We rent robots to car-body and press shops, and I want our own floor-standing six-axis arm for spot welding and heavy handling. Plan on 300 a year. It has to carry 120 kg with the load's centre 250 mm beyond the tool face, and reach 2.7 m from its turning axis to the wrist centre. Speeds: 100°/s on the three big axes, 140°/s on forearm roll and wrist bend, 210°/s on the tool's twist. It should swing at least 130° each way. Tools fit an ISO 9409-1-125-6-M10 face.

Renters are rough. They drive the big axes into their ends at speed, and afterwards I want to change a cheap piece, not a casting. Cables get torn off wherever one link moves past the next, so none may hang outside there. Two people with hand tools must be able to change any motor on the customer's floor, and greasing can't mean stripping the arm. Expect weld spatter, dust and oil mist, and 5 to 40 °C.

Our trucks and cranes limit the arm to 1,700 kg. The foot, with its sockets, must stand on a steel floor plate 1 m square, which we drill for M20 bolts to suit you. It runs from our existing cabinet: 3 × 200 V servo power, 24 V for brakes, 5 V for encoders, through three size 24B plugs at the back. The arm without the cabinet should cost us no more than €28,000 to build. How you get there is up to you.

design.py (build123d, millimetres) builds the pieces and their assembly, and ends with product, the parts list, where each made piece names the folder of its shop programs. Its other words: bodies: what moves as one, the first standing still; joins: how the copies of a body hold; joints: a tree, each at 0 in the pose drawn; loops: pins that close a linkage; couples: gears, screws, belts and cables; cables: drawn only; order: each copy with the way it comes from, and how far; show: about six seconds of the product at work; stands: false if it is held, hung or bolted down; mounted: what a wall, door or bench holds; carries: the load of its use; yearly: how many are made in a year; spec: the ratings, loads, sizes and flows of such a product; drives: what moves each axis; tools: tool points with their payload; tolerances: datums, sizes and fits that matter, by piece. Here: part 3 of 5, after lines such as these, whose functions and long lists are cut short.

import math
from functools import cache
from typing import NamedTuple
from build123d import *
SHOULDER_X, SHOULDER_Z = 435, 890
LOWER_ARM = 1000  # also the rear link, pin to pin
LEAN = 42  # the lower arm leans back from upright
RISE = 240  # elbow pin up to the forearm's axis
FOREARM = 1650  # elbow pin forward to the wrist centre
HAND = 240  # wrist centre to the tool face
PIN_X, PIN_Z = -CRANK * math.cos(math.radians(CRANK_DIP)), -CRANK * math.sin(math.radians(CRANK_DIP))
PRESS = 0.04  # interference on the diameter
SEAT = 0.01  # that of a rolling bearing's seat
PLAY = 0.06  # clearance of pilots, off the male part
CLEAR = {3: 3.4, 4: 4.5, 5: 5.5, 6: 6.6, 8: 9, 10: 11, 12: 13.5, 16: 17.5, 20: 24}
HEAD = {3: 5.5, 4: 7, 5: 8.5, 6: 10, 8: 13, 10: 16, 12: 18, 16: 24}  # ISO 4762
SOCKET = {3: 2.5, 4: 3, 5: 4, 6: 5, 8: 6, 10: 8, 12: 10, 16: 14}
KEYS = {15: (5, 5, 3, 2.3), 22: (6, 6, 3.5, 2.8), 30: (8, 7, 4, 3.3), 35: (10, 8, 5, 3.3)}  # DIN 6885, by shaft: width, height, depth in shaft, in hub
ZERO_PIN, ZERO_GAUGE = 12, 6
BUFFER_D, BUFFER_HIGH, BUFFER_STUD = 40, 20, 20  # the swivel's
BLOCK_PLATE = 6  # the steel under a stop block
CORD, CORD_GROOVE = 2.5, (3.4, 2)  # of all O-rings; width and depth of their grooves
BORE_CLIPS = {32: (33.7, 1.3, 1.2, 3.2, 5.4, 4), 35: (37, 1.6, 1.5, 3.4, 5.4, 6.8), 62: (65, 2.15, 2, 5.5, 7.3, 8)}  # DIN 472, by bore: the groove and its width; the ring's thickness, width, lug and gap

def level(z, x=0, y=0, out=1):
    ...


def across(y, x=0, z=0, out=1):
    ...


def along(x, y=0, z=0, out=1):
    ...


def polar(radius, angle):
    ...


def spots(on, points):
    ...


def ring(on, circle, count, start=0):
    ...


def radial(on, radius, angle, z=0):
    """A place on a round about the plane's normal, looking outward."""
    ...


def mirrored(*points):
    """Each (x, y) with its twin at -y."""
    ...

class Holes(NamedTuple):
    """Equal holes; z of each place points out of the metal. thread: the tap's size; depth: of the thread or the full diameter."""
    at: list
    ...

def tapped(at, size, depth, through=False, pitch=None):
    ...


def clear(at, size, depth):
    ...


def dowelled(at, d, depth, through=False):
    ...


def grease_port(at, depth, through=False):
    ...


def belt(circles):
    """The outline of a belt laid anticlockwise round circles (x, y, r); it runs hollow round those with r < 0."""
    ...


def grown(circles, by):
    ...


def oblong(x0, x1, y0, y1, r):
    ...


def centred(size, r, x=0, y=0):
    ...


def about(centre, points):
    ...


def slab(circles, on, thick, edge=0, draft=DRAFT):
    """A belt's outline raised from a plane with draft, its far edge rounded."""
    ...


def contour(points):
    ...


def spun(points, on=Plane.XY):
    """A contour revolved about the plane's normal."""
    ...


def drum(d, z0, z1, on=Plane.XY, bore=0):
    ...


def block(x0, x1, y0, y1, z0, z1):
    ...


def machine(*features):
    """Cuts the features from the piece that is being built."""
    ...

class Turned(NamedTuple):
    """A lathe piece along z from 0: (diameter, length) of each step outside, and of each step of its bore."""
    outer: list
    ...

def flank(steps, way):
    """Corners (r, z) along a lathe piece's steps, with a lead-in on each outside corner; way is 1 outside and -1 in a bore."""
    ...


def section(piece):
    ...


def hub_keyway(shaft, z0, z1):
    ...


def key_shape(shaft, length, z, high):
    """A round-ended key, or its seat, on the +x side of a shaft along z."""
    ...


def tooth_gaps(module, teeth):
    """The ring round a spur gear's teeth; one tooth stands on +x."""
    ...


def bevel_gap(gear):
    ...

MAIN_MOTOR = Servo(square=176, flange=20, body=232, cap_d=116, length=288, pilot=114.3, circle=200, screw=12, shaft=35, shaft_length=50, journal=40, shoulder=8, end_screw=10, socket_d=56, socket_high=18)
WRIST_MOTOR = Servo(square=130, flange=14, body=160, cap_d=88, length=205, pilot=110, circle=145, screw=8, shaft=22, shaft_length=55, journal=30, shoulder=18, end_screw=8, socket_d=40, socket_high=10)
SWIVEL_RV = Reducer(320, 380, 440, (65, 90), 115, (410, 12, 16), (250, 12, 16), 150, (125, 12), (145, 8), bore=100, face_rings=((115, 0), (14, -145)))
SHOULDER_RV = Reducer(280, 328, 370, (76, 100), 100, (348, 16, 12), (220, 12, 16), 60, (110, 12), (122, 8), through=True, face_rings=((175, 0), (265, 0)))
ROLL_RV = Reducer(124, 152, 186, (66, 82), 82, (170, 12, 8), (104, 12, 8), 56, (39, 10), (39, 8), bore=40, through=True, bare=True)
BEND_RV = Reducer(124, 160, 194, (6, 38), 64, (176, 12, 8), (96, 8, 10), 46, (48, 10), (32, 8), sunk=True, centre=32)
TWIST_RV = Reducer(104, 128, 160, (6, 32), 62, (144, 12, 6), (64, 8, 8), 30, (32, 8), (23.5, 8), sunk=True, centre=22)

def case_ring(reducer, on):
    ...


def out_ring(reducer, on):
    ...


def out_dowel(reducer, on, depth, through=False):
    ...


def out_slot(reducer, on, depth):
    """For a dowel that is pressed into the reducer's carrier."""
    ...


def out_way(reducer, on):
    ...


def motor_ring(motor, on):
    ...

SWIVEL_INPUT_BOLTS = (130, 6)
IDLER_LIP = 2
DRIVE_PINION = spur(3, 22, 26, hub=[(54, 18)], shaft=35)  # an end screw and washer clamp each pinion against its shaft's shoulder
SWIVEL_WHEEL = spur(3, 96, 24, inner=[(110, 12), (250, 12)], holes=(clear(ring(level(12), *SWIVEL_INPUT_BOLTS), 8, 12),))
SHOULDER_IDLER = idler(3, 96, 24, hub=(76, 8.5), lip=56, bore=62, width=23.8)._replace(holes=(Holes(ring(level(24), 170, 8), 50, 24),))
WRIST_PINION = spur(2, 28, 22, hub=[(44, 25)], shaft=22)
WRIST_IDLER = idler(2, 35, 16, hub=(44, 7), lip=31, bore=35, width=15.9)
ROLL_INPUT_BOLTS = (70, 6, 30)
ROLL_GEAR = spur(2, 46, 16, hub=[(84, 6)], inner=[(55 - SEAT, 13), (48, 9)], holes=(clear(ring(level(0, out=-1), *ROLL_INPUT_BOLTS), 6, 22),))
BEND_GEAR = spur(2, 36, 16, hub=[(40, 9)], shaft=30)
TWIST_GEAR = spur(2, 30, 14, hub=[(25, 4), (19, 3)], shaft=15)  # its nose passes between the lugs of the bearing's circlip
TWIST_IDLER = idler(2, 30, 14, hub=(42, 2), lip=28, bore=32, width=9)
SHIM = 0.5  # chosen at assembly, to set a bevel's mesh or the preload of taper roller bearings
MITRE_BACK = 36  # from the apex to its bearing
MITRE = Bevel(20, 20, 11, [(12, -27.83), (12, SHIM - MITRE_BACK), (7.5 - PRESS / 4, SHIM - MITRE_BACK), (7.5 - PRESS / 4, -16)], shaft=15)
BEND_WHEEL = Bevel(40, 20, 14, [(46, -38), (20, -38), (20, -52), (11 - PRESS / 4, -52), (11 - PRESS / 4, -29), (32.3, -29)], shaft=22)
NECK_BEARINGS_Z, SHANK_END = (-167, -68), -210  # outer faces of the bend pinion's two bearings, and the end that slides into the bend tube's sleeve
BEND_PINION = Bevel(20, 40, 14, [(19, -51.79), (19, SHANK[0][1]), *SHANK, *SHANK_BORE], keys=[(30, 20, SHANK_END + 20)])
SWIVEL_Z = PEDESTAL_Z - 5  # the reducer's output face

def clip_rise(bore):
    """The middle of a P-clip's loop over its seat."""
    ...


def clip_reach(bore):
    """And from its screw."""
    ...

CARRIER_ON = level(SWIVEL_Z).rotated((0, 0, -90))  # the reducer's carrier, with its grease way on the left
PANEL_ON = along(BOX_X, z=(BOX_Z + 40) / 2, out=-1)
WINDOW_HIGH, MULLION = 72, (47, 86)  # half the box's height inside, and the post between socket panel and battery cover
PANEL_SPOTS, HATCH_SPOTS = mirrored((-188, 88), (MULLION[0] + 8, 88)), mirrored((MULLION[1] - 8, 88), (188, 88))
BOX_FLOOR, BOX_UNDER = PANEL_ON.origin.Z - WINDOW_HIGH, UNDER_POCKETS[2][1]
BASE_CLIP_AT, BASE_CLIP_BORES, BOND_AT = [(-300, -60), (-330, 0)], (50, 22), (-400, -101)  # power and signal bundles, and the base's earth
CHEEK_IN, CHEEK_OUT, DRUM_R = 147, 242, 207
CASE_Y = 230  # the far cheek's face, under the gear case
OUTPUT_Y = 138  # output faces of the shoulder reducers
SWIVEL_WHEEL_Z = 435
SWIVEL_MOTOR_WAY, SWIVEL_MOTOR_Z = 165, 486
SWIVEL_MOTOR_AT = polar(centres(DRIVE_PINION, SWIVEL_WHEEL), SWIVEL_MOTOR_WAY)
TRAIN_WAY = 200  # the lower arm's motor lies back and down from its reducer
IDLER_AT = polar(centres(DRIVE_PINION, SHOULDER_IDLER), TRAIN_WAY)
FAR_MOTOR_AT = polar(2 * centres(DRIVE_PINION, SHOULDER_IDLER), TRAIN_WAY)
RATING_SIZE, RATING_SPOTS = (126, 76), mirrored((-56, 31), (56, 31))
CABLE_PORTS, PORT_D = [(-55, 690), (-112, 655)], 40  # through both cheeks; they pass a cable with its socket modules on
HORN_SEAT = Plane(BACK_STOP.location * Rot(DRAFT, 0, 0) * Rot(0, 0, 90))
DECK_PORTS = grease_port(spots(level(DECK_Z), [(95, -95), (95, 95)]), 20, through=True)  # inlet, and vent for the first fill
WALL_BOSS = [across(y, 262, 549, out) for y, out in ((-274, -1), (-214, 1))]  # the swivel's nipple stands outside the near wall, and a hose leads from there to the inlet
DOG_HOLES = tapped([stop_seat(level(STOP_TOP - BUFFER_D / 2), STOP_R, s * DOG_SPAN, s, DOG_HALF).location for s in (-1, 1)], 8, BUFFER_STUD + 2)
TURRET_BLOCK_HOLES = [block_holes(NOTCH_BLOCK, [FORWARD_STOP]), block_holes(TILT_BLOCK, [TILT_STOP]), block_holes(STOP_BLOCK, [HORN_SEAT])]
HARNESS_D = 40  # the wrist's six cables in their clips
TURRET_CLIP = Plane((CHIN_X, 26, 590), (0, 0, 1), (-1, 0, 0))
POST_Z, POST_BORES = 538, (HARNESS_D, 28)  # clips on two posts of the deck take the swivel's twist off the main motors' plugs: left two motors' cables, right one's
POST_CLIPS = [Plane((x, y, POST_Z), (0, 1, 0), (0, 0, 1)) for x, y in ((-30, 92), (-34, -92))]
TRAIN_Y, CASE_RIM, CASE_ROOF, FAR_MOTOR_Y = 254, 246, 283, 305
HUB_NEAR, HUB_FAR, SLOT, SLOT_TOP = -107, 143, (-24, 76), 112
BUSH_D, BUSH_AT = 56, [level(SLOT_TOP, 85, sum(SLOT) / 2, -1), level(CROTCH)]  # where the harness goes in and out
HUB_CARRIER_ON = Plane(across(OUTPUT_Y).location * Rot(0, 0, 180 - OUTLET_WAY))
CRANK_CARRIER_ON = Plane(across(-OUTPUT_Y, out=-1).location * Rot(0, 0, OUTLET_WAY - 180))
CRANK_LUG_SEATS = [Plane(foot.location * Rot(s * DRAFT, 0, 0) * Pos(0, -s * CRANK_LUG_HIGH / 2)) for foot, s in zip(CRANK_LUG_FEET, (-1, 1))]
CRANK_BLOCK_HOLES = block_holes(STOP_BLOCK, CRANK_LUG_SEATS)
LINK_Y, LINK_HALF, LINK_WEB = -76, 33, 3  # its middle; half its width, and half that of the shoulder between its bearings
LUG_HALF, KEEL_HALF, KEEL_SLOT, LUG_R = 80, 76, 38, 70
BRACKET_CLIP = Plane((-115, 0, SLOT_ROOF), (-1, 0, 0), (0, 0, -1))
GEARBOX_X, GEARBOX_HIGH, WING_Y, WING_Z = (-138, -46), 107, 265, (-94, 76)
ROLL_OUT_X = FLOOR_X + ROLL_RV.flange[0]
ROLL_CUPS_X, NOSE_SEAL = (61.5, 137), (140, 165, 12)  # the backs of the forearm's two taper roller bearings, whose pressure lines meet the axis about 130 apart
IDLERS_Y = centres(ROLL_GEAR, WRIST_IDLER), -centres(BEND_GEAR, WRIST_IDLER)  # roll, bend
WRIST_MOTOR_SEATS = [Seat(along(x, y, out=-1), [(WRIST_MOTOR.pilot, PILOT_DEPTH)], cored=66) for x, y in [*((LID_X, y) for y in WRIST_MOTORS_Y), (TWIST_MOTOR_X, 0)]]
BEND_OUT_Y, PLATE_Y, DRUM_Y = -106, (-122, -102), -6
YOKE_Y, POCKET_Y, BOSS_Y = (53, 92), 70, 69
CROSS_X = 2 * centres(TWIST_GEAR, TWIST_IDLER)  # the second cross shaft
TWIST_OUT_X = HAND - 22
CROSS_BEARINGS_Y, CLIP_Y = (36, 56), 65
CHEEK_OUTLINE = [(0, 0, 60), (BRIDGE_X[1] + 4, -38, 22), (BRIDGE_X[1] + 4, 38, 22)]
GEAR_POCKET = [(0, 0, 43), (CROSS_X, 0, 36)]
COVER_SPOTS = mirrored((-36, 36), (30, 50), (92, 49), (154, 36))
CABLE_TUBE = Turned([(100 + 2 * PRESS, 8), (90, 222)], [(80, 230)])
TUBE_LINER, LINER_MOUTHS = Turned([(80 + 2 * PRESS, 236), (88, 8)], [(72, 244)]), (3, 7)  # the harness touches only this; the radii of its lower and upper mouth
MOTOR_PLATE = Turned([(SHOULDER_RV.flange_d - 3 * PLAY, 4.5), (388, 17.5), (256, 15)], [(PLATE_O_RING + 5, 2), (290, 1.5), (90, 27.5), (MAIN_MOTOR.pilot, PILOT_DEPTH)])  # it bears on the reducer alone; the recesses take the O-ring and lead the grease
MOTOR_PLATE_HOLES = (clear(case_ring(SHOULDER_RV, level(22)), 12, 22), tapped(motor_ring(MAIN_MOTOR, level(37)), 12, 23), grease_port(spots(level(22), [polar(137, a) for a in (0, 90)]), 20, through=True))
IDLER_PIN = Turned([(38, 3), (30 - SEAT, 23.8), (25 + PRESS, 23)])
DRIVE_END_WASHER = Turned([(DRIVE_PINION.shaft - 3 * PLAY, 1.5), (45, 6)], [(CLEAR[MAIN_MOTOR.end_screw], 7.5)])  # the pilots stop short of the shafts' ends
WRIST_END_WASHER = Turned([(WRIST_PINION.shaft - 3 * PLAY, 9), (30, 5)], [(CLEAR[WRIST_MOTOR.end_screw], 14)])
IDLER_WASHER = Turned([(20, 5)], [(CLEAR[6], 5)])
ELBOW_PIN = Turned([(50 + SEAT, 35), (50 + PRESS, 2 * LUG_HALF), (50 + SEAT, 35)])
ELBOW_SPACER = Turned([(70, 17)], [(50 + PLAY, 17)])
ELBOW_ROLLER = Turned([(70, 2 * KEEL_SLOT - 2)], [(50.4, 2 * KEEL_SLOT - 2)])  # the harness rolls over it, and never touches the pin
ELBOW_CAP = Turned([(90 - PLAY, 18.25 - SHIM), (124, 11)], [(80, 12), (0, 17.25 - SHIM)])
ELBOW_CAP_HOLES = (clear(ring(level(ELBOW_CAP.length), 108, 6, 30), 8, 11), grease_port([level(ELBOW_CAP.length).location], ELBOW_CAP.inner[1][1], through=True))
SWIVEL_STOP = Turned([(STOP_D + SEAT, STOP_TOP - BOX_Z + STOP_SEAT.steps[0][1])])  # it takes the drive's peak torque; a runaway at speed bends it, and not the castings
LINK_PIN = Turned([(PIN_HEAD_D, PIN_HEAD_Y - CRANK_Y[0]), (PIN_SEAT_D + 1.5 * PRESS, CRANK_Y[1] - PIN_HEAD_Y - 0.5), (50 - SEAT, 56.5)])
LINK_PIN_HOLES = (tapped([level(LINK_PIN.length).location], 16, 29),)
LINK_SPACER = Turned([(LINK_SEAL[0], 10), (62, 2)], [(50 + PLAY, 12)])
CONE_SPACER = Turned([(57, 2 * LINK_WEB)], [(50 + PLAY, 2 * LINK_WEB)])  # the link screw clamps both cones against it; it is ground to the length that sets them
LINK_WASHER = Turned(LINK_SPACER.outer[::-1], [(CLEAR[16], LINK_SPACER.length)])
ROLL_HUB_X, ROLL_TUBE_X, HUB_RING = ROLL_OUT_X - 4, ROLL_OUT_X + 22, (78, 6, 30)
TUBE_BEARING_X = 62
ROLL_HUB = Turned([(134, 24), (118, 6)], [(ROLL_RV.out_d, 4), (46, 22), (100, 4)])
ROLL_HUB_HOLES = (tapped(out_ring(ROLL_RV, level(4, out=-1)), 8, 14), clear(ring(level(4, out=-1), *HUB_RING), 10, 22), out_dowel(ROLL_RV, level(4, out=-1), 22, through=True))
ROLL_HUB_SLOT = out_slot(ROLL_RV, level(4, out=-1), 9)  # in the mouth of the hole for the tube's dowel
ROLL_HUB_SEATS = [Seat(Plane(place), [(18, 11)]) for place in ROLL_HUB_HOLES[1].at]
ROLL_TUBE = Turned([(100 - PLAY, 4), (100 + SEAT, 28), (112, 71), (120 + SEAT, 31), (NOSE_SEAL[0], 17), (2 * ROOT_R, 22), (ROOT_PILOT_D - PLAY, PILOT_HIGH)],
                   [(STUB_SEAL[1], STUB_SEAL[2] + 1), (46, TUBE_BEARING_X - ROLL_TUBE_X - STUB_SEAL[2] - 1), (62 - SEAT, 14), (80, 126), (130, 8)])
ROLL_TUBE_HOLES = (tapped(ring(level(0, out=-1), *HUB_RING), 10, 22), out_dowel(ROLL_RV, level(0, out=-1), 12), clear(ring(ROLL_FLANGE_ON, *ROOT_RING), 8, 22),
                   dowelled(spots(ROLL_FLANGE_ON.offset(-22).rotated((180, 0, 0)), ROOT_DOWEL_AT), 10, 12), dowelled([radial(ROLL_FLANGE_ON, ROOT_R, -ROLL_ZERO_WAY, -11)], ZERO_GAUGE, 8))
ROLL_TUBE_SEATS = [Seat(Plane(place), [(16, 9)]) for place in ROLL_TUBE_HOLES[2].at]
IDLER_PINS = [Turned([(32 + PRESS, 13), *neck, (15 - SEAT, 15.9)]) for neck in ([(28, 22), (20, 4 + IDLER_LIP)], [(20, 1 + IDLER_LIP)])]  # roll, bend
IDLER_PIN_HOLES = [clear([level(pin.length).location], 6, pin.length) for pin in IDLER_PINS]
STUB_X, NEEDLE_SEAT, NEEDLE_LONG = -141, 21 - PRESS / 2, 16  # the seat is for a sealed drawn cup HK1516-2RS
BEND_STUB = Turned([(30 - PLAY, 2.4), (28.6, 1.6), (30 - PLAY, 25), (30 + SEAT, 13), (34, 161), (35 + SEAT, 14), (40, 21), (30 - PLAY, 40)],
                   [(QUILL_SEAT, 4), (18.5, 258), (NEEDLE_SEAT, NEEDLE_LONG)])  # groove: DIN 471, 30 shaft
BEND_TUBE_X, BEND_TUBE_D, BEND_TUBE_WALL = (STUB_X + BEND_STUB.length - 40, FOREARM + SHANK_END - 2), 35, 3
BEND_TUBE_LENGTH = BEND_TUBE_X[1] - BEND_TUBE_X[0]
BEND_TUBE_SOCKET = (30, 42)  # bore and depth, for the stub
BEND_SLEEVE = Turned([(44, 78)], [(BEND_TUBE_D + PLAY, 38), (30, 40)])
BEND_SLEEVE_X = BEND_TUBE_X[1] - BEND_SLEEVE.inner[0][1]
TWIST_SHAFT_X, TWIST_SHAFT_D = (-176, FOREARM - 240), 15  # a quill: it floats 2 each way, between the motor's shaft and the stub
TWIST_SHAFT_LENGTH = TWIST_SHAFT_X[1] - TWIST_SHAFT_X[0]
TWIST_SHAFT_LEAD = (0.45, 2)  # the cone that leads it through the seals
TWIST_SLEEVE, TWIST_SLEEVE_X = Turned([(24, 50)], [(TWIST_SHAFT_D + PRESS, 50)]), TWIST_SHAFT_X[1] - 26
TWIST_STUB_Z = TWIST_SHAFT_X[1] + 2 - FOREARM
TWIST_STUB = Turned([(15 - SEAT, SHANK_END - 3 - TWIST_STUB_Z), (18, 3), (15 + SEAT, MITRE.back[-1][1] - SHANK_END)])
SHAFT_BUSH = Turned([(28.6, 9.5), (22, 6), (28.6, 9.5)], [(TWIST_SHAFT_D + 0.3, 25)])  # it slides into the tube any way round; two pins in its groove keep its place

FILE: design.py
BUSH_X = (530, 930, 1330)
SPRING_PIN, STUB_PIN_X, SLEEVE_PIN_X, TWIST_PIN_X = 4, BEND_TUBE_X[0] + 14, BEND_SLEEVE_X + 19, TWIST_SLEEVE_X + 13


def cross_holes(d, depth, heights, sides=(1, -1)):
    """For spring pins, square to the keyways."""
    return Holes([across(s * d / 2, 0, z, s).location for z in heights for s in sides], SPRING_PIN, depth)


BEND_STUB_HOLES = (cross_holes(30, 7, [STUB_PIN_X - STUB_X]),)
BEND_TUBE_HOLES = cross_holes(BEND_TUBE_D, 4, [x - BEND_TUBE_X[0] for x in (STUB_PIN_X, *(x + SHAFT_BUSH.length / 2 for x in BUSH_X), SLEEVE_PIN_X)])
BEND_SLEEVE_HOLES = (cross_holes(44, 6, [SLEEVE_PIN_X - BEND_SLEEVE_X]),)
TWIST_SHAFT_HOLE = cross_holes(TWIST_SHAFT_D, TWIST_SHAFT_D, [TWIST_PIN_X - TWIST_SHAFT_X[0]], [1])
TWIST_SLEEVE_HOLES = (cross_holes(24, 24, [TWIST_PIN_X - TWIST_SLEEVE_X], [1]),)
PINION_SPACER = Turned([(38, 67)], [(30 + PLAY, 67)])
CROSS_SHAFT = Turned([(15 + SEAT, 29), (19, 11), (15 + SEAT, 9), (15 - PLAY, 21), (14.3, 1.1), (15 - PLAY, 1.9)])  # groove: DIN 471, 15 shaft
CROSS_SHAFT_Y, TWIST_TRAIN_Y = 16, 72
TWIST_IDLER_PIN = Turned([(15 + PRESS, POCKET_Y - YOKE_Y[0] - 1), (20, 2 + IDLER_LIP), (15 - SEAT, 9), *CROSS_SHAFT.outer[-2:]])
# ISO 9409-1-125-6-M10: rim 160 h8, recess 80 H7, six M10 and a 10 H7 dowel hole on a circle of 125
TOOL_FLANGE = Turned([(160, 26)], [(TWIST_RV.out_d, 4), (0, 8), (80, 14)])  # 6 of the recess stay free over the screws' heads
TOOL_FLANGE_HOLES = (tapped(ring(level(TOOL_FLANGE.length), 125, 6, 30), 10, TOOL_FLANGE.length, through=True), dowelled(ring(level(TOOL_FLANGE.length), 125, 1), 10, 10), clear(out_ring(TWIST_RV, level(12)), 8, 8),
                     grease_port(out_way(TWIST_RV, level(12)), 8, through=True), dowelled([radial(level(0), 80, 0, 10)], ZERO_GAUGE, 6))
FLANGE_SLOT = out_slot(TWIST_RV, level(12), 9)

# keyways in shafts: (diameter, length, middle along the piece)
BEND_STUB_KEYS = [(30, 20, 16)]
CROSS_SHAFT_KEYS = [(15, 14, 10), (15, 14, 60)]
TWIST_STUB_KEYS = [(15, 14, 11), (15, 14, TWIST_STUB.length - 10)]


def turned(piece, holes=(), keys=(), keyway=0):
    """keyway: the shaft whose keyway runs through its bore."""
    with BuildPart() as part:
        revolve(section(piece), Axis.Z)
        machine(*holes)
        for key in keys:
            add(key_shape(*key, 12), mode=Mode.SUBTRACT)
        if keyway:
            add(hub_keyway(keyway, 0, piece.length), mode=Mode.SUBTRACT)
    return part.part


def spur_gear(gear):
    with BuildPart() as part:
        revolve(section(gear.blank), Axis.Z)
        extrude(tooth_gaps(gear.module, gear.teeth), gear.blank.outer[0][1], dir=(0, 0, 1), mode=Mode.SUBTRACT)
        if gear.shaft:
            add(hub_keyway(gear.shaft, 0, gear.blank.length), mode=Mode.SUBTRACT)
        if gear.groove:
            add(drum(*gear.groove), mode=Mode.SUBTRACT)
        machine(*gear.holes)
    return part.part


def bevel_gear(gear):
    with BuildPart() as part:
        revolve(contour(gear.outline), Axis.Z)
        with PolarLocations(0, gear.teeth, 180 / gear.teeth):
            add(bevel_gap(gear), mode=Mode.SUBTRACT)
        if gear.shaft:
            add(hub_keyway(gear.shaft, -60, 0), mode=Mode.SUBTRACT)
        for key in gear.keys:
            add(key_shape(*key, 12), mode=Mode.SUBTRACT)
    return part.part


def make_cable_tube():
    return turned(CABLE_TUBE)


def make_tube_liner():
    r = TUBE_LINER.inner[0][0] / 2
    with BuildPart() as liner:
        revolve(contour([*flank(TUBE_LINER.outer, 1), (r, TUBE_LINER.length, LINER_MOUTHS[1]), (r, 0, LINER_MOUTHS[0])]), Axis.Z)
    return liner.part


def make_motor_plate():
    return turned(MOTOR_PLATE, MOTOR_PLATE_HOLES)


def make_idler_pin():
    return turned(IDLER_PIN)


def make_drive_end_washer():
    return turned(DRIVE_END_WASHER)


def make_wrist_end_washer():
    return turned(WRIST_END_WASHER)


def make_idler_washer():
    return turned(IDLER_WASHER)


def make_elbow_pin():
    return turned(ELBOW_PIN)


def make_elbow_spacer():
    return turned(ELBOW_SPACER)


def make_elbow_roller():
    return turned(ELBOW_ROLLER)


def make_swivel_stop():
    return turned(SWIVEL_STOP)


def make_elbow_cap():
    return turned(ELBOW_CAP, ELBOW_CAP_HOLES)


def make_link_pin():
    return turned(LINK_PIN, LINK_PIN_HOLES)


def make_link_spacer():
    return turned(LINK_SPACER)


def make_cone_spacer():
    return turned(CONE_SPACER)


def make_link_washer():
    return turned(LINK_WASHER)


def make_roll_hub():
    return turned(ROLL_HUB, [*ROLL_HUB_SEATS, *ROLL_HUB_HOLES, ROLL_HUB_SLOT])


def make_roll_tube():
    return turned(ROLL_TUBE, [*ROLL_TUBE_SEATS, *ROLL_TUBE_HOLES])


def make_roll_idler_pin():
    return turned(IDLER_PINS[0], IDLER_PIN_HOLES[:1])


def make_bend_idler_pin():
    return turned(IDLER_PINS[1], IDLER_PIN_HOLES[1:])


def make_bend_stub():
    return turned(BEND_STUB, BEND_STUB_HOLES, BEND_STUB_KEYS)


def make_bend_sleeve():
    return turned(BEND_SLEEVE, BEND_SLEEVE_HOLES, keyway=30)


def make_twist_sleeve():
    return turned(TWIST_SLEEVE, TWIST_SLEEVE_HOLES, keyway=TWIST_SHAFT_D)


def make_twist_stub():
    return turned(TWIST_STUB, keys=TWIST_STUB_KEYS)


def make_shaft_bush():
    return turned(SHAFT_BUSH)


def make_pinion_spacer():
    return turned(PINION_SPACER)


def make_cross_shaft():
    return turned(CROSS_SHAFT, keys=CROSS_SHAFT_KEYS)


def make_twist_idler_pin():
    return turned(TWIST_IDLER_PIN)


def make_tool_flange():
    return turned(TOOL_FLANGE, [*TOOL_FLANGE_HOLES, FLANGE_SLOT])


def make_bend_tube():
    with BuildPart() as tube:
        with BuildSketch():
            Circle(BEND_TUBE_D / 2)
            Circle(BEND_TUBE_D / 2 - BEND_TUBE_WALL, mode=Mode.SUBTRACT)
        extrude(amount=BEND_TUBE_LENGTH)
        with Locations(level(0, out=-1)):
            Hole(BEND_TUBE_SOCKET[0] / 2, BEND_TUBE_SOCKET[1])
        machine(BEND_TUBE_HOLES)
    return tube.part


def make_twist_shaft():
    r, (wide, long) = TWIST_SHAFT_D / 2, TWIST_SHAFT_LEAD
    with BuildPart() as shaft:
        with BuildSketch():
            Circle(r)
        extrude(amount=TWIST_SHAFT_LENGTH)
        revolve(contour([(r - wide, 0), (r, 0), (r, long)]), Axis.Z, mode=Mode.SUBTRACT)
        machine(TWIST_SHAFT_HOLE)
    return shaft.part


def make_drive_pinion():
    return spur_gear(DRIVE_PINION)


def make_swivel_wheel():
    return spur_gear(SWIVEL_WHEEL)


def make_shoulder_idler():
    return spur_gear(SHOULDER_IDLER)


def make_wrist_pinion():
    return spur_gear(WRIST_PINION)


def make_wrist_idler():
    return spur_gear(WRIST_IDLER)


def make_roll_gear():
    return spur_gear(ROLL_GEAR)


def make_bend_gear():
    return spur_gear(BEND_GEAR)


def make_twist_gear():
    return spur_gear(TWIST_GEAR)


def make_twist_idler():
    return spur_gear(TWIST_IDLER)


def make_mitre_gear():
    return bevel_gear(MITRE)


def make_bend_wheel():
    return bevel_gear(BEND_WHEEL)


def make_bend_pinion():
    return bevel_gear(BEND_PINION)


# ---------------------------------------------------------------- plates and board
PANEL_HALF, PANEL_SPLIT, PANEL_THICK = (202, 98), sum(MULLION) / 2, 3
SOCKET_PITCH, LEVER_WIDE = 80, 57
SOCKET_AT, SOCKET_CUT, SOCKET_SPOTS = [(-141 + k * SOCKET_PITCH, 0) for k in range(3)], (36, 112), mirrored((16, 65), (-16, 65))  # size 24B bulkhead housings: main power, wrist power, signals
BOARD_AT, BOARD_SIZE, BOARD_SPOTS, STANDOFF = (127, 0), (100, 70), mirrored((44, 29), (-44, 29)), 10  # the board stands upright
BOARD_PLUG, BOARD_RADIUS = (-36, 0), 2
CELL_AT, HOLDER_SPOTS = mirrored((-10, 14)), [(2.75, 6), (49.23, -6)]  # plus pins of the two AA holders, and their fixing holes
EARTH_AT, LUG_THICK, LUG_LONG = (BOND_AT[1], 0), 0.8, 16
COVER_THICK, RATING_THICK, BOARD_THICK = 4, 1, 1.6
GASKET_THICK, GASKET_SQUEEZED = 1, 0.8


def plate(outline, thick, holes, windows=()):
    """A laser-cut plate: its outline as a belt, holes (x, y, d), and windows as belts."""
    with BuildPart() as part:
        with BuildSketch():
            add(belt(outline))
            for x, y, d in holes:
                with Locations((x, y)):
                    Circle(d / 2, mode=Mode.SUBTRACT)
            for window in windows:
                add(belt(window), mode=Mode.SUBTRACT)
        extrude(amount=thick)
    return part.part


PANEL = (oblong(-PANEL_HALF[0], PANEL_SPLIT - 0.5, -PANEL_HALF[1], PANEL_HALF[1], 8), PANEL_THICK,
         [(*p, CLEAR[6]) for p in [*PANEL_SPOTS, EARTH_AT]] + [(*p, CLEAR[4]) for at in SOCKET_AT for p in about(at, SOCKET_SPOTS)], [centred(SOCKET_CUT, 2, *at) for at in SOCKET_AT])
BATTERY_COVER = (oblong(PANEL_SPLIT + 0.5, PANEL_HALF[0], -PANEL_HALF[1], PANEL_HALF[1], 8), PANEL_THICK,
                 [(*p, CLEAR[6]) for p in HATCH_SPOTS] + [(*p, CLEAR[3]) for p in about(BOARD_AT, [spot[::-1] for spot in BOARD_SPOTS])])  # it comes off with the board, so that the cells change with the harness plugged in
COVER_PORTS = grease_port(spots(level(0, out=-1), [(-30, 0), (CROSS_X + 25, 0)]), COVER_THICK, through=True)  # nipple and plug, at the two ends of the gears
YOKE_COVER = (grown(CHEEK_OUTLINE, -1), COVER_THICK, [(*p, CLEAR[5]) for p in COVER_SPOTS])
YOKE_GASKET = (YOKE_COVER[0], GASKET_THICK, YOKE_COVER[2], [GEAR_POCKET])
RATING_PLATE = (centred(RATING_SIZE, 4), RATING_THICK, [(*p, CLEAR[4]) for p in RATING_SPOTS])


def make_connector_panel():
    return plate(*PANEL)


def make_battery_cover():
    return plate(*BATTERY_COVER)


def make_yoke_gasket():
    return plate(*YOKE_GASKET)


def make_yoke_cover():
    with BuildPart() as cover:
        add(plate(*YOKE_COVER))
        machine(COVER_PORTS)
    return cover.part


def make_rating_plate():
    return plate(*RATING_PLATE)


def make_battery_board():
    return plate(centred(BOARD_SIZE, BOARD_RADIUS), BOARD_THICK, [(*p, 3.2) for p in BOARD_SPOTS] + [(*p, 2.64) for at in CELL_AT for p in about(at, HOLDER_SPOTS)])


# ---------------------------------------------------------------- bought: motors and reducers
@cache
def motor_frame(motor):
    """Flange, eight-sided housing and end shields, with the power socket."""
    half, r = motor.square / 2, motor.journal / 2
    z, high, d = motor.sockets[0]
    corner = motor.circle / 2 - HEAD[motor.screw] / 2 - 2
    flat = corner * math.sqrt(2) - (half - 3)
    eight = [(p.X, p.Y, 5) for p in (Vector(half - 8, s * (flat - 2)).rotate(Axis.Z, a) for a in range(0, 360, 90) for s in (-1, 1))]
    with BuildPart() as frame:
        add(slab(centred((motor.square, motor.square), 14), level(0), -motor.flange, 2, 0))
        add(slab(eight, level(-motor.flange), motor.flange - motor.body, 4, 0))
        for z0 in (-0.2 * motor.body, -0.68 * motor.body):  # seams between shields and stator pack
            add(slab(grown(eight, 2), level(z0), -2, draft=0).cut(slab(grown(eight, -1.5), level(z0), -2, draft=0)), mode=Mode.SUBTRACT)
        add(spun([(0, 0), (motor.pilot / 2 - PLAY / 2, 0), (motor.pilot / 2 - PLAY / 2, 3.5), (motor.pilot / 2 - 0.6, 4), (0, 4)]))
        add(drum(d, half - 10, high, across(0, 0, z, -1)))
        add(drum(motor.square * 0.8, -0.66 * motor.body, -motor.flange - 8), mode=Mode.SUBTRACT)
        add(drum(motor.square * 0.72, 10 - motor.body, -0.72 * motor.body), mode=Mode.SUBTRACT)
        add(drum(2 * r + PLAY, -motor.body, 4), mode=Mode.SUBTRACT)
        add(drum(2 * r + 26 + PLAY, -motor.flange - 1.03, -4.97), mode=Mode.SUBTRACT)
        add(drum(motor.pilot + 6.4, -2, 0, bore=motor.pilot), mode=Mode.SUBTRACT)  # groove for the O-ring
        machine(clear(motor_ring(motor, level(0)), motor.screw, motor.flange))
    return frame.part


def motor_stator(motor):
    """Laminations, with the winding's overhang at both ends."""
    outer, inner, back, front = 0.4 * motor.square, 0.24 * motor.square, -0.66 * motor.body + 3, -motor.flange - 11
    with BuildPart() as stator:
        revolve(contour([(inner, back + 16), (inner + 3, back + 16), (inner + 3, back, 5), (outer - 6, back, 5), (outer - 6, back + 16), (outer, back + 16),
                         (outer, front - 16), (outer - 6, front - 16), (outer - 6, front, 5), (inner + 3, front, 5), (inner + 3, front - 16), (inner, front - 16)]), Axis.Z)
    return stator.part


def motor_rotor(motor):
    """Shaft with key, magnet drum, brake disc and encoder disc."""
    end = [(motor.shaft / 2 - 1, motor.shaft_length), (motor.shaft / 2, motor.shaft_length - 1), (motor.shaft / 2, motor.shoulder)]
    r, drum_r, back, front, disc = motor.journal / 2, 0.24 * motor.square - 1, -0.66 * motor.body, -motor.flange - 8, -0.72 * motor.body - 4
    with BuildPart() as rotor:
        revolve(contour([(0, motor.shaft_length), *end, (r, motor.shoulder), (r, front - 0.1), (r + 5, front - 0.1), (r + 5, front - 19), (drum_r, front - 19), (drum_r, back + 19), (r + 5, back + 19),
                         (r + 5, back + 0.1), (r, back + 0.1), (r, disc), (0.33 * motor.square, disc), (0.33 * motor.square, disc - 5), (r, disc - 5), (r, -motor.body - 6), (5, -motor.body - 6), (5, -motor.body - 18),
                         (0.3 * motor.cap_d, -motor.body - 18), (0.3 * motor.cap_d, -motor.body - 20), (0, -motor.body - 20)]), Axis.Z)
        add(key_shape(motor.shaft, 32, motor.shaft_length - 20, KEYS[motor.shaft][1]))
        machine(motor.end_hole(motor.shaft_length))
    return rotor.part


def motor_bearing(motor):
    """The balls and cage of the bearing in the flange."""
    return drum(motor.journal + 26, -motor.flange - 1, -5, bore=motor.journal + PLAY)


def motor_brake(motor):
    """Magnet body and sprung armature, behind the disc."""
    with BuildPart() as brake:
        add(drum(0.72 * motor.square, 10 - motor.body, -0.72 * motor.body - 9.3, bore=motor.journal + 8))
    return brake.part


def motor_encoder(motor):
    """Rear cap with the reading head and the signal socket."""
    r, (z, high, d) = motor.cap_d / 2, motor.sockets[1]
    with BuildPart() as cap:
        revolve(contour([(r, -motor.body), (r - 2, -motor.length, 9), (0, -motor.length), (0, -motor.body - 22), (r - 6, -motor.body - 22), (r - 6, -motor.body)]), Axis.Z)
        add(drum(d, r - 5, high, across(0, 0, z, -1)))
    return cap.part


@cache
def angle_plug(d):
    """A screwed elbow plug: it sits on its socket at z = 0, and its cable leaves along +x."""
    with BuildPart() as plug:
        revolve(contour([(0, 0), (d / 2, 0), (d / 2, 0.2 * d), (0.42 * d, 0.2 * d), (0.42 * d, 0.75 * d, 0.2 * d), (0, 0.75 * d)]), Axis.Z)
        add(drum(0.45 * d, 0, 0.65 * d, along(0, 0, 0.45 * d)))
    return plug.part


def reducer_case(unit):
    """Pin ring with its flange and the outer races of both main bearings."""
    (z0, z1), r, race = unit.flange, unit.out_d / 2, unit.out_d / 2 + (unit.body_d - unit.out_d) / 4
    (front, back), size = unit.span, unit.case_bolts[2]
    with BuildPart() as case:
        add(drum(unit.body_d - PLAY, front, back))
        add(drum(unit.flange_d - PLAY, z0, z1))
        add(spun([(0, 0), *[(r + 6, 0), (r + 6, front + 7)] * (not unit.bare), (r + 0.03, (front + 7) * (not unit.bare)), (r + 0.03, front + 16), (race, front + 16), (race, back - 14), (r + 0.03, back - 14), (r + 0.03, unit.length), (0, unit.length)]), mode=Mode.SUBTRACT)
        add(drum(unit.body_d, unit.groove - 1.7, unit.groove + 1.7, bore=unit.body_d - 4), mode=Mode.SUBTRACT)
        machine(clear(case_ring(unit, level(z1)), size, z1 - z0))
        if unit.sunk:
            machine(Holes(case_ring(unit, level(z0, out=-1)), HEAD[size] + 1, size))
    return case.part


def reducer_carrier(unit):
    r, race, size = unit.out_d / 2, unit.out_d / 2 + (unit.body_d - unit.out_d) / 4, unit.out_bolts[2]
    front, back = unit.span
    hole, floor = unit.input_d / 2, [((unit.bore or unit.centre) / 2, z) for z in (16, 0)]
    with BuildPart() as carrier:
        revolve(contour([(r - 0.6, 0), (r - PLAY / 2, 0.6), (r - PLAY / 2, front + 16.05), (race - 0.5, front + 16.05), (race - 0.5, back - 14.05), (r - PLAY / 2, back - 14.05), (r - PLAY / 2, back),
                         (hole, back), (hole, 36), (hole + 4, 36), (hole + 4, 24), (hole, 24), (hole, 16), *floor]), Axis.Z)
        machine(out_dowel(unit, level(0, out=-1), unit.dowel[1] + 4), *carrier_holes(unit))
        for bore, x in unit.face_rings:
            add(drum(bore + CORD + CORD_GROOVE[0], 0, CORD_GROOVE[1], level(0, x), bore + CORD - CORD_GROOVE[0]), mode=Mode.SUBTRACT)
        if unit.through:
            machine(clear(out_ring(unit, level(back)), size, back), Holes(out_ring(unit, level(back)), HEAD[size] + 2, back - unit.heads))
        if unit.bare:  # the hub covers its face, and the way leaves by its side
            machine(Holes(out_way(unit, level(back)), unit.way[1], back - 3), Holes([radial(level(0), r, 180, 8)], unit.way[1] - 0.5, r - unit.way[0] + 1))
        else:
            machine(Holes(out_way(unit, level(back)), unit.way[1], back), Holes(out_way(unit, level(0, out=-1)), 10, 3))
    return carrier.part


def carrier_holes(unit):
    """Its threads for the output's screws, unless these go through."""
    return [] if unit.through else [tapped(out_ring(unit, level(0, out=-1)), unit.out_bolts[2], 2 * unit.out_bolts[2])]


def reducer_seal(unit):
    return lip_seal(unit.out_d - PLAY, unit.out_d + 12, 6)


def reducer_o_ring(unit):
    return o_ring(unit.body_d - 4)


def reducer_input(unit, corners, key=None, keyway=None, holes=()):
    """Input shaft: its journal and locating bearing lie in the carrier, and corners (r, z) go on from there."""
    r = unit.input_d / 2 - PLAY / 2
    with BuildPart() as shaft:
        revolve(contour([(unit.bore / 2, 16.1), (r, 16.1), (r, 24.03), (r + 3.5, 24.03), (r + 3.5, 35.97), (r, 35.97), (r, corners[0][1]), *corners]), Axis.Z)
        if key:
            add(key_shape(*key, KEYS[key[0]][1]))
        if keyway:
            add(hub_keyway(*keyway), mode=Mode.SUBTRACT)
        machine(*holes)
    return shaft.part


SWIVEL_INPUT_TOP = SWIVEL_WHEEL_Z - SWIVEL_Z
SWIVEL_INPUT_HOLES = tapped(ring(level(SWIVEL_INPUT_TOP), *SWIVEL_INPUT_BOLTS), 8, 18)
ROLL_INPUT_HOLES = tapped(ring(level(100), *ROLL_INPUT_BOLTS), 6, 14, through=True)
ARM_INPUT_SHOULDER = 97
ARM_INPUT_END = ARM_INPUT_SHOULDER + MAIN_MOTOR.shaft_length - MAIN_MOTOR.shoulder  # it ends as the main motors' shafts do


def make_swivel_reducer_input():
    top = SWIVEL_INPUT_TOP
    return reducer_input(SWIVEL_RV, [(55 - PLAY / 2, top), (55 - PLAY / 2, top + 5), (50, top + 5)], holes=[SWIVEL_INPUT_HOLES])


def make_crank_reducer_input():
    return reducer_input(SHOULDER_RV, [(17.5, 128), (17.5, 82), (0, 82)], keyway=(35, 82, 128))


def make_arm_reducer_input():
    end = ARM_INPUT_END
    return reducer_input(SHOULDER_RV, [(17.5, ARM_INPUT_SHOULDER), (17.5, end - 1), (16.5, end), (0, end)], key=(35, 32, end - 20), holes=[MAIN_MOTOR.end_hole(end)])


def make_roll_reducer_input():
    return reducer_input(ROLL_RV, [(30, 86), (42, 86), (42, 100), (24 - PLAY / 2, 100), (24 - PLAY / 2, 104), (20, 104)], holes=[ROLL_INPUT_HOLES])


def make_bend_reducer_input():
    return reducer_input(BEND_RV, [(11, 54), (11, 76.5), (10.5, 77), (0, 77)], key=(22, 20, 65.5))


def make_twist_reducer_input():
    return reducer_input(TWIST_RV, [(7.5, 62 + SHIM), (7.5, 81.5), (7, 82), (0, 82)], key=(15, 14, 72))


# ---------------------------------------------------------------- bought: standard parts
@cache
def cap_screw(size, length):
    """ISO 4762; the head bears on z = 0."""
    head = HEAD[size] / 2
    with BuildPart() as screw:
        revolve(contour([(0, -length), (size / 2 - 0.6, -length), (size / 2, 0.6 - length), (size / 2, 0), (head, 0), (head, 0.9 * size), (head - 0.09 * size, size), (0, size)]), Axis.Z)
        with BuildSketch(level(size)):
            RegularPolygon(SOCKET[size] / 2, 6, major_radius=False)
        extrude(amount=-0.55 * size, mode=Mode.SUBTRACT)
    return screw.part


def hexagon(flats, high, bore=0):
    with BuildPart() as nut:
        with BuildSketch():
            RegularPolygon(flats / 2, 6, major_radius=False)
            if bore:
                Circle(bore / 2, mode=Mode.SUBTRACT)
        extrude(amount=high)
    return nut.part


@cache
def spring_pin(length):
    """ISO 8752, as it sits in its hole."""
    with BuildPart() as pin:
        add(drum(SPRING_PIN, 0, length, bore=SPRING_PIN - 1.6))
        add(block(0, SPRING_PIN, -0.24, 0.24, 0, length), mode=Mode.SUBTRACT)
    return pin.part


@cache
def dowel(d, length):
    return spun([(0, 0), (0.4 * d, 0), (d / 2, 0.1 * d), (d / 2, length - 0.1 * d), (0.4 * d, length), (0, length)])


@cache
def parallel_key(shaft, length):
    return key_shape(shaft, length, 0, KEYS[shaft][1])


BALL_BEARINGS = {"6802": (15, 24, 5), "6902": (15, 28, 7), "6002": (15, 32, 9), "3202": (15, 35, 15.9), "6006": (30, 55, 13), "6007": (35, 62, 14), "6010": (50, 80, 16), "6206": (30, 62, 16), "3206": (30, 62, 23.8), "61830": (150, 190, 20)}


def race_d(number):
    bore, outside, _ = BALL_BEARINGS[number]
    return bore + 0.32 * (outside - bore)


@cache
def ball_inner(number):
    bore, _, width = BALL_BEARINGS[number]
    return spun([(bore / 2, 0, 0.5), (race_d(number) / 2, 0), (race_d(number) / 2, width), (bore / 2, width, 0.5)])


@cache
def ball_outer(number):
    """Outer ring with balls and shields."""
    bore, outside, width = BALL_BEARINGS[number]
    race, lip = race_d(number) / 2 + 0.02, outside / 2 - 0.16 * (outside - bore)
    return spun([(race, 0.3), (lip, 0.3), (lip, 0), (outside / 2, 0, 0.5), (outside / 2, width, 0.5), (lip, width), (lip, width - 0.3), (race, width - 0.3)])


def ball_set(number):
    """The balls and their cage alone."""
    bore, outside, width = BALL_BEARINGS[number]
    return drum(outside - 0.32 * (outside - bore) - 0.04, 0.3, width - 0.3, bore=race_d(number) + 0.04)


def ball_ring(number):
    """The outer ring alone."""
    bore, outside, width = BALL_BEARINGS[number]
    lip = outside / 2 - 0.16 * (outside - bore)
    return spun([(lip, 0), (outside / 2, 0, 0.5), (outside / 2, width, 0.5), (lip, width)])


# bore, outside, widths in all, inner, outer; raceway radii
TAPER_BEARINGS = {"32010": (50, 80, 20, 20, 15.5, 32.5, 36.9), "30210": (50, 90, 21.75, 20, 17, 36.7, 41.6), "32920": (100, 140, 25, 25, 20, 61.5, 65.8), "32924": (120, 165, 29, 29, 23, 72.5, 77.8)}


@cache
def taper_cup(number):
    _, outside, _, _, width, small, large = TAPER_BEARINGS[number]
    return spun([(small + 0.04, 0), (outside / 2, 0, 1.5), (outside / 2, width), (large + 0.04, width)])


@cache
def taper_cone(number):
    """Inner ring with rollers and cage; its back lies at the bearing's full width."""
    bore, _, full, inner, width, small, large = TAPER_BEARINGS[number]
    slope = (large - small) / width
    return spun([(bore / 2, full - inner), (max(small - 6, bore / 2 + 4), full - inner), (small + 3 * slope, 3), (large, width), (bore / 2 + 9, width + 1), (bore / 2 + 9, full), (bore / 2, full, 1.5)])


def needle_cup():
    """With a seal in each end."""
    return spun([(7.52, 0), (10.5, 0), (10.5, NEEDLE_LONG), (7.52, NEEDLE_LONG), (7.52, NEEDLE_LONG - 3), (9.52, NEEDLE_LONG - 3), (9.52, 3), (7.52, 3)])


def needle_cage():
    return drum(19, 3.1, NEEDLE_LONG - 3.1, bore=15)


@cache
def lip_seal(shaft, outside, width):
    r, h = shaft / 2, (outside - shaft) / 2
    return spun([(r + 0.93 * h, 0), (r + h, 0.1 * width), (r + h, width), (r + 0.72 * h, width), (r + 0.72 * h, 0.28 * width), (r + 0.3 * width, 0.28 * width), (r + 0.3 * width, 0.95 * width), (r, 0.72 * width), (r + 0.22 * width, 0)])


@cache
def o_ring(bore):
    return Solid.make_torus((bore + CORD) / 2, CORD / 2)


def lugs(circles, radius, high, gap):
    """A circlip's ring between two circles, cut open at -y, with a pierced lug on each side of the gap."""
    eyes = [polar(radius, -90 + s * math.degrees((gap + high) / 2 / radius)) for s in (-1, 1)]
    with BuildSketch() as sketch:
        add(belt(circles[:1]))
        add(belt(circles[1:]), mode=Mode.SUBTRACT)
        Rectangle(gap + high / 2, 4 * radius, align=(Align.CENTER, Align.MAX), mode=Mode.SUBTRACT)
        with Locations(*eyes):
            Circle(high / 2 - 0.02)
            Circle(0.2 * high, mode=Mode.SUBTRACT)
    return sketch.sketch


@cache
def circlip(bore):
    """DIN 472, sprung into its groove."""
    groove, _, thick, wide, lug, gap = BORE_CLIPS[bore]
    r = groove / 2
    with BuildPart() as clip:
        extrude(lugs([(0, 0, r), (0, -0.2 * wide, r - 0.8 * wide)], r - lug / 2, lug, gap), thick, dir=(0, 0, 1))
    return clip.part

def shaft_clip(groove, wide, lug, thick):
    """DIN 471, sprung into its groove."""
    r = groove / 2
    with BuildPart() as clip:
        extrude(lugs([(0, 0.2 * wide, r + 0.8 * wide), (0, 0, r)], r + lug / 2, lug, 0.1 * groove), thick, dir=(0, 0, 1))
    return clip.part


def shim(bore, outside):
    """DIN 988."""
    return drum(outside - 0.1, 0, SHIM, bore=bore + 0.1)


def eye_bolt():
    """DIN 580, M24."""
    with BuildPart() as bolt:
        revolve(contour([(0, -36), (10.2, -36), (12, -34.2), (12, 0), (25, 0), (25, 8), (5.6, 18), (0, 18)]), Axis.Z)
        with Locations(Location((0, 0, 45), (90, 0, 0))):
            Torus(35, 10)
    return bolt.part


@cache
def grease_nipple():
    with BuildPart() as nipple:
        revolve(contour([(0, -5.5), (5, -5.5), (5, 0.5), (2.4, 3), (2.4, 6), (3.25, 8), (2, 10.5), (0, 10.5)]), Axis.Z)
        add(hexagon(11, 3))
    return nipple.part


@cache
def hose_union():
    """Straight, M10 x 1, for a hose of 6."""
    with BuildPart() as union:
        add([drum(10, -7, 16), hexagon(12, 8)])
        add([drum(4, -7, 4), drum(6, 4, 16)], mode=Mode.SUBTRACT)
    return union.part


@cache
def screw_plug():
    with BuildPart() as plug:
        revolve(contour([(0, -8), (5, -8), (5, 0), (7, 0), (7, 3), (0, 3)]), Axis.Z)
        add(hexagon(5, 5).moved(Pos(0, 0, -2)), mode=Mode.SUBTRACT)
    return plug.part


@cache
def flush_plug():
    """DIN 906, M10 x 1."""
    with BuildPart() as plug:
        revolve(contour([(0, -8), (4.4, -8), (5, -7.4), (5, 0), (0, 0)]), Axis.Z)
        add(hexagon(5, 4).moved(Pos(0, 0, -4)), mode=Mode.SUBTRACT)
    return plug.part


def p_clip(bore):
    """A lined P-clip: its loop runs round x, and its tab lies on z = 0."""
    loop, reach = along(0, 0, clip_rise(bore)), clip_reach(bore)
    with BuildPart() as clip:
        add(drum(bore + 4.6, -7.5, 7.5, loop))
        add(block(-7.5, 7.5, -reach - 6.5, 0, 0, 2))
        add([drum(bore, -7.5, 7.5, loop), drum(CLEAR[6], 0, 2, level(0, 0, -reach))], mode=Mode.SUBTRACT)
    return clip.part


@cache
def ring_lug():
    """For M6 and 6 mm2; its wire leaves along +x."""
    barrel = along(0, 0, 3)
    with BuildPart() as lug:
        add([drum(11, 0, LUG_THICK), block(0, 9, -2.5, 2.5, 0, LUG_THICK), drum(5.8, 8, LUG_LONG, barrel)])
        add([drum(6.4, 0, LUG_THICK), drum(4, 8, LUG_LONG, barrel)], mode=Mode.SUBTRACT)
    return lug.part


WASHERS = {8: (8.4, 16, 1.6), 10: (10.5, 20, 2)}  # ISO 7089, under heads that bear on aluminium


@cache
def washer(size):
    bore, outside, thick = WASHERS[size]
    return drum(outside, 0, thick, bore=bore)


def grommet(bore):
    """A plug-in cable sleeve, slit along one side so that it goes round a cable that has its plugs on."""
    with BuildPart() as sleeve:
        add(drum(PORT_D, -18, 0, bore=bore))
        add(block(0, PORT_D, -0.1, 0.1, -18, 0), mode=Mode.SUBTRACT)
    return sleeve.part


def cable_bush():
    """Slit likewise; its collar bears on z = 0, and both mouths are rounded."""
    r = HARNESS_D / 2
    with BuildPart() as bush:
        revolve(contour([(r, -24, 5), (BUSH_D / 2, -24), (BUSH_D / 2, 0), (BUSH_D / 2 + 5, 0), (BUSH_D / 2 + 5, 5, 2), (r, 5, 7)]), Axis.Z)
        add(block(0, BUSH_D, -0.1, 0.1, -24, 5), mode=Mode.SUBTRACT)
    return bush.part


@cache
def buffer():
    return spun([(0, -BUFFER_STUD), (4, -BUFFER_STUD), (4, 0), (BUFFER_D / 2, 0), (BUFFER_D / 2, BUFFER_HIGH, 3), (0, BUFFER_HIGH)])


@cache
def stop_block(stop):
    with BuildPart() as part:
        add(slab(centred(stop.size, 4), level(0), stop.high, 3, 0))
        machine(clear(spots(level(BLOCK_PLATE), stop.screws), 6, BLOCK_PLATE), Holes(spots(level(stop.high), stop.screws), HEAD[6] + 1, stop.high - BLOCK_PLATE))
    return part.part


COUPLING_SEAT = across(6, 16.5, 46).location
COUPLING_HOLE = tapped([COUPLING_SEAT * Pos(0, 0, -7)], 5, 22, through=True)


def coupling():
    """Disc coupling: a keyed 22 bore from z = 0, and a slit clamping hub with a 15 bore at its far end."""
    with BuildPart() as part:
        revolve(contour([(11, 0), (26, 0), (26, 26), (20, 26), (20, 36), (26, 36), (26, 56), (7.5, 56), (7.5, 32), (11, 32)]), Axis.Z)
        add([hub_keyway(22, 0, 32), block(0, 26, -1, 1, 36, 56)], mode=Mode.SUBTRACT)
        machine(COUPLING_HOLE, clear([COUPLING_SEAT], 5, 6), Holes([COUPLING_SEAT * Pos(0, 0, 18)], 9.5, 18))
    return part.part


SOCKET_HOLES = tapped(spots(level(0, out=-1), SOCKET_SPOTS), 4, 10)


def bulkhead_socket():
    """Heavy-duty housing of size 24B with its insert, which reaches through the panel, and a locking lever round each end."""
    with BuildPart() as socket:
        for s in (-1, 1):
            add(slab([(s * 30, 21, 6), (s * 68, 40, 6)], along(-LEVER_WIDE / 2), LEVER_WIDE, draft=0))
        add(block(3 - LEVER_WIDE / 2, LEVER_WIDE / 2 - 3, -65, 65, 0, 50), mode=Mode.SUBTRACT)
        add([drum(6, 1 - LEVER_WIDE / 2, LEVER_WIDE / 2 - 1, along(0, s * 30, 21)) for s in (-1, 1)])
        add(slab(centred((43, 140), 4), level(0), 16, 1, 0))
        add(slab(centred((43, 120), 4), level(0), 29, 1, 0))
        add(slab(centred((34, 110), 2), level(0), -22, draft=0))
        add(slab(centred((35, 111), 2), level(29), -14, draft=0), mode=Mode.SUBTRACT)
        machine(SOCKET_HOLES)
    return socket.part


# ---------------------------------------------------------------- frames, in the pose as drawn
FLOOR = Rot(0, 0, -90)
SHOULDER = FLOOR * Pos(SHOULDER_X, 0, SHOULDER_Z)
ARM = SHOULDER * Rot(0, -LEAN, 0)
ELBOW = ARM * Pos(0, 0, LOWER_ARM) * Rot(0, LEAN, 0)
LINK = SHOULDER * Pos(PIN_X, LINK_Y, PIN_Z) * Rot(0, -LEAN, 0)
TUBE = ELBOW * Pos(0, 0, RISE)
WRIST = TUBE * Pos(FOREARM, 0, 0)
FLIP = Rot(180, 0, 0)


def on(frame, plane, turn=0):
    return frame * plane.location * Rot(0, 0, turn)


def up(z):
    return Pos(0, 0, z)


def seated(frame, holes, lift, part):
    """A copy of the part over each hole, lift above its mouth."""
    return [frame * place * up(lift) * part for place in holes.at]


def half_pitch(gear):
    return 180 / gear.teeth


PANEL_AT = on(FLOOR, PANEL_ON)
BOARD = PANEL_AT * Pos(*BOARD_AT, -STANDOFF) * FLIP * Rot(0, 0, 90)
SOCKETS = [PANEL_AT * Pos(*at, PANEL_THICK) for at in SOCKET_AT]
EARTHS = [PANEL_AT * Pos(*EARTH_AT) * FLIP, FLOOR * Pos(*BOND_AT, BOX_FLOOR)]  # the panel's stud, and the base's screw
LUGS = [EARTHS[0] * up(0.7) * Rot(0, 0, 90), EARTHS[0] * up(0.7 + LUG_THICK) * Rot(0, 0, -90), EARTHS[1] * up(0.7) * Rot(0, 0, 180)]
SWIVEL_UNIT, SWIVEL_CARRIER = on(FLOOR, level(SWIVEL_Z)), on(FLOOR, CARRIER_ON)
CABLE_TUBE_AT = SWIVEL_UNIT * up(-CABLE_TUBE.outer[0][1])
SHOULDER_CASES = [on(SHOULDER, across(s * OUTPUT_Y, out=s)) for s in (-1, 1)]  # crank, lower arm
SHOULDER_CARRIERS = [on(SHOULDER, CRANK_CARRIER_ON), on(ARM, HUB_CARRIER_ON)]
ROLL_UNIT = on(TUBE, along(ROLL_OUT_X, out=-1))
BEND_UNIT = on(WRIST, across(BEND_OUT_Y))
TWIST_UNIT = on(WRIST, along(TWIST_OUT_X, out=-1))
NEAR_PLATE = SHOULDER_CASES[0] * up(SHOULDER_RV.length)
MAIN_MOTORS = [on(FLOOR, level(SWIVEL_MOTOR_Z, *SWIVEL_MOTOR_AT, -1), 90), on(SHOULDER, across(FAR_MOTOR_Y, *FAR_MOTOR_AT, -1)), NEAR_PLATE * up(MOTOR_PLATE.length) * Rot(0, 180, 0)]  # swivel, lower arm, crank
MAIN_ROTORS = [motor * Rot(0, 0, turn) for motor, turn in zip(MAIN_MOTORS, (90 - SWIVEL_MOTOR_WAY, TRAIN_WAY - 180, 180))]
WRIST_MOTORS = [on(TUBE, along(seat.on.origin.X, seat.on.origin.Y)) for seat in WRIST_MOTOR_SEATS]  # roll, bend, twist
WRIST_ROTORS = [motor * Rot(0, 0, turn) for motor, turn in zip(WRIST_MOTORS, (half_pitch(WRIST_PINION), half_pitch(WRIST_PINION), 0))]
SWIVEL_INPUT = SWIVEL_UNIT * Rot(0, 0, SWIVEL_MOTOR_WAY + half_pitch(SWIVEL_WHEEL))
ARM_INPUT = SHOULDER_CASES[1] * Rot(0, 0, -TRAIN_WAY)
IDLER = on(SHOULDER, across(TRAIN_Y, *IDLER_AT), half_pitch(SHOULDER_IDLER) - TRAIN_WAY)
DRIVE_SHOULDERS = [*(at * up(MAIN_MOTOR.shoulder) for at in MAIN_ROTORS[:2]), ARM_INPUT * up(ARM_INPUT_SHOULDER)]
DRIVE_PINIONS = [at * up(DRIVE_PINION.blank.length) * FLIP for at in DRIVE_SHOULDERS]
DRIVE_ENDS = [at * up(DRIVE_PINION.blank.length - DRIVE_END_WASHER.outer[0][1]) for at in DRIVE_SHOULDERS]
IDLERS_X = -112, GEARBOX_X[0] + 1  # where the roll's and the bend's teeth begin
WRIST_IDLERS = [on(TUBE, along(x, y), turn) for x, y, turn in zip(IDLERS_X, IDLERS_Y, (0, 180))]
WRIST_SHOULDERS = [at * up(WRIST_MOTOR.shoulder) for at in WRIST_ROTORS[:2]]
WRIST_PINIONS = [WRIST_SHOULDERS[0] * up(WRIST_PINION.blank.length) * FLIP, WRIST_SHOULDERS[1]]
WRIST_ENDS = [at * up(WRIST_PINION.blank.length - WRIST_END_WASHER.outer[0][1]) for at in WRIST_SHOULDERS]
HUB_BEARING = on(SHOULDER, across(HUB_NEAR + 4))
LINK_PINS = [on(frame, across(0, PIN_X, PIN_Z)) for frame in (SHOULDER, ELBOW)]
LINK_BEARINGS = [on(frame, across(LINK_Y + s * LINK_WEB, PIN_X, PIN_Z, s)) for frame in (SHOULDER, ELBOW) for s in (-1, 1)]
ELBOW_SIDES = [on(ARM, across(0, 0, LOWER_ARM, s)) for s in (-1, 1)]
CUP_Y = LUG_HALF + ELBOW_SPACER.length + TAPER_BEARINGS["30210"][2]
ELBOW_CAPS = [at * up(CUP_Y + SHIM) for at in ELBOW_SIDES]
SHAFTS = on(TUBE, along(0))  # the three shafts in the forearm; z runs forward from the elbow
CENTRE = SHAFTS * up(FOREARM)
ROLL_GEAR_AT = ROLL_UNIT * up(100 + ROLL_GEAR.blank.length) * FLIP
STUB_AT = SHAFTS * up(STUB_X)
ROLL_HUB_AT, ROLL_TUBE_AT = SHAFTS * up(ROLL_HUB_X), SHAFTS * up(ROLL_TUBE_X)
ROLL_BEARINGS = [SHAFTS * up(ROLL_CUPS_X[0]) * FLIP, SHAFTS * up(ROLL_CUPS_X[1])]
BEND_TUBE_AT, TWIST_STUB_AT = SHAFTS * up(BEND_TUBE_X[0]), CENTRE * up(TWIST_STUB_Z)
COUPLING_AT = WRIST_ROTORS[2] * up(25)
BEND_INPUT = BEND_UNIT * Rot(0, 0, half_pitch(BEND_WHEEL))
CROSS_LINES = [on(WRIST, across(0, x), half_pitch(MITRE)) for x in (0, CROSS_X)]
TWIST_IDLER_AT = on(WRIST, across(TWIST_TRAIN_Y, CROSS_X / 2), half_pitch(MITRE))
COVER = on(WRIST, across(YOKE_Y[1] + GASKET_SQUEEZED + COVER_THICK, out=-1))
FLANGE_AT = CENTRE * up(HAND - TOOL_FLANGE.length)
REDUCERS = [(SWIVEL_UNIT, SWIVEL_RV), *[(at, SHOULDER_RV) for at in SHOULDER_CASES], (ROLL_UNIT, ROLL_RV), (BEND_UNIT, BEND_RV), (TWIST_UNIT, TWIST_RV)]
PORT_MOUTHS = [(5 - CHEEK_OUT, -1), (CASE_Y - 5, 1)]
BALLS = {
    "6802": [CENTRE * up(SHANK_END)],
    "6902": [CENTRE * up(-MITRE_BACK - BALL_BEARINGS["6902"][2])],
    "6002": [line * up(y) for line in CROSS_LINES for y in CROSS_BEARINGS_Y] + [TWIST_IDLER_AT * up(IDLER_LIP)],
    "3202": [at * up(IDLER_LIP) for at in WRIST_IDLERS],
    "6006": [ROLL_GEAR_AT],
    "6007": [SHAFTS * up(TUBE_BEARING_X)],
    "6010": [on(WRIST, across(YOKE_Y[0]))],
    "6206": [CENTRE * up(NECK_BEARINGS_Z[0] + z) for z in (16 + PINION_SPACER.length, 0)],
    "3206": [IDLER * up(IDLER_LIP)],
    "61830": [HUB_BEARING],
}
CLIPS = [on(FLOOR, TURRET_CLIP), on(ELBOW, BRACKET_CLIP), *(FLOOR * Pos(*at, BOX_FLOOR) for at in BASE_CLIP_AT), *(on(FLOOR, clip) for clip in POST_CLIPS)]
CLIP_BORES = (HARNESS_D, HARNESS_D, *BASE_CLIP_BORES, *POST_BORES)
IDLER_WASHERS = [at * up(BALL_BEARINGS["3202"][2]) for at in BALLS["3202"]]
NEEDLE_AT = STUB_AT * up(BEND_STUB.length - NEEDLE_LONG)
MITRES = [CROSS_LINES[0] * FLIP, CROSS_LINES[1] * FLIP, TWIST_UNIT * up(TWIST_OUT_X - CROSS_X), CENTRE]
BUFFERS = [FLOOR * place for place in DOG_HOLES.at]
STOP_BLOCKS = [on(FLOOR, HORN_SEAT), *(on(SHOULDER, seat) for seat in CRANK_LUG_SEATS)]
BLOCK_SCREWS = [FLOOR * place for holes in TURRET_BLOCK_HOLES for place in holes.at] + [SHOULDER * place for place in CRANK_BLOCK_HOLES.at]
UNIONS = [on(FLOOR, WALL_BOSS[1]), FLOOR * DECK_PORTS.at[0]]
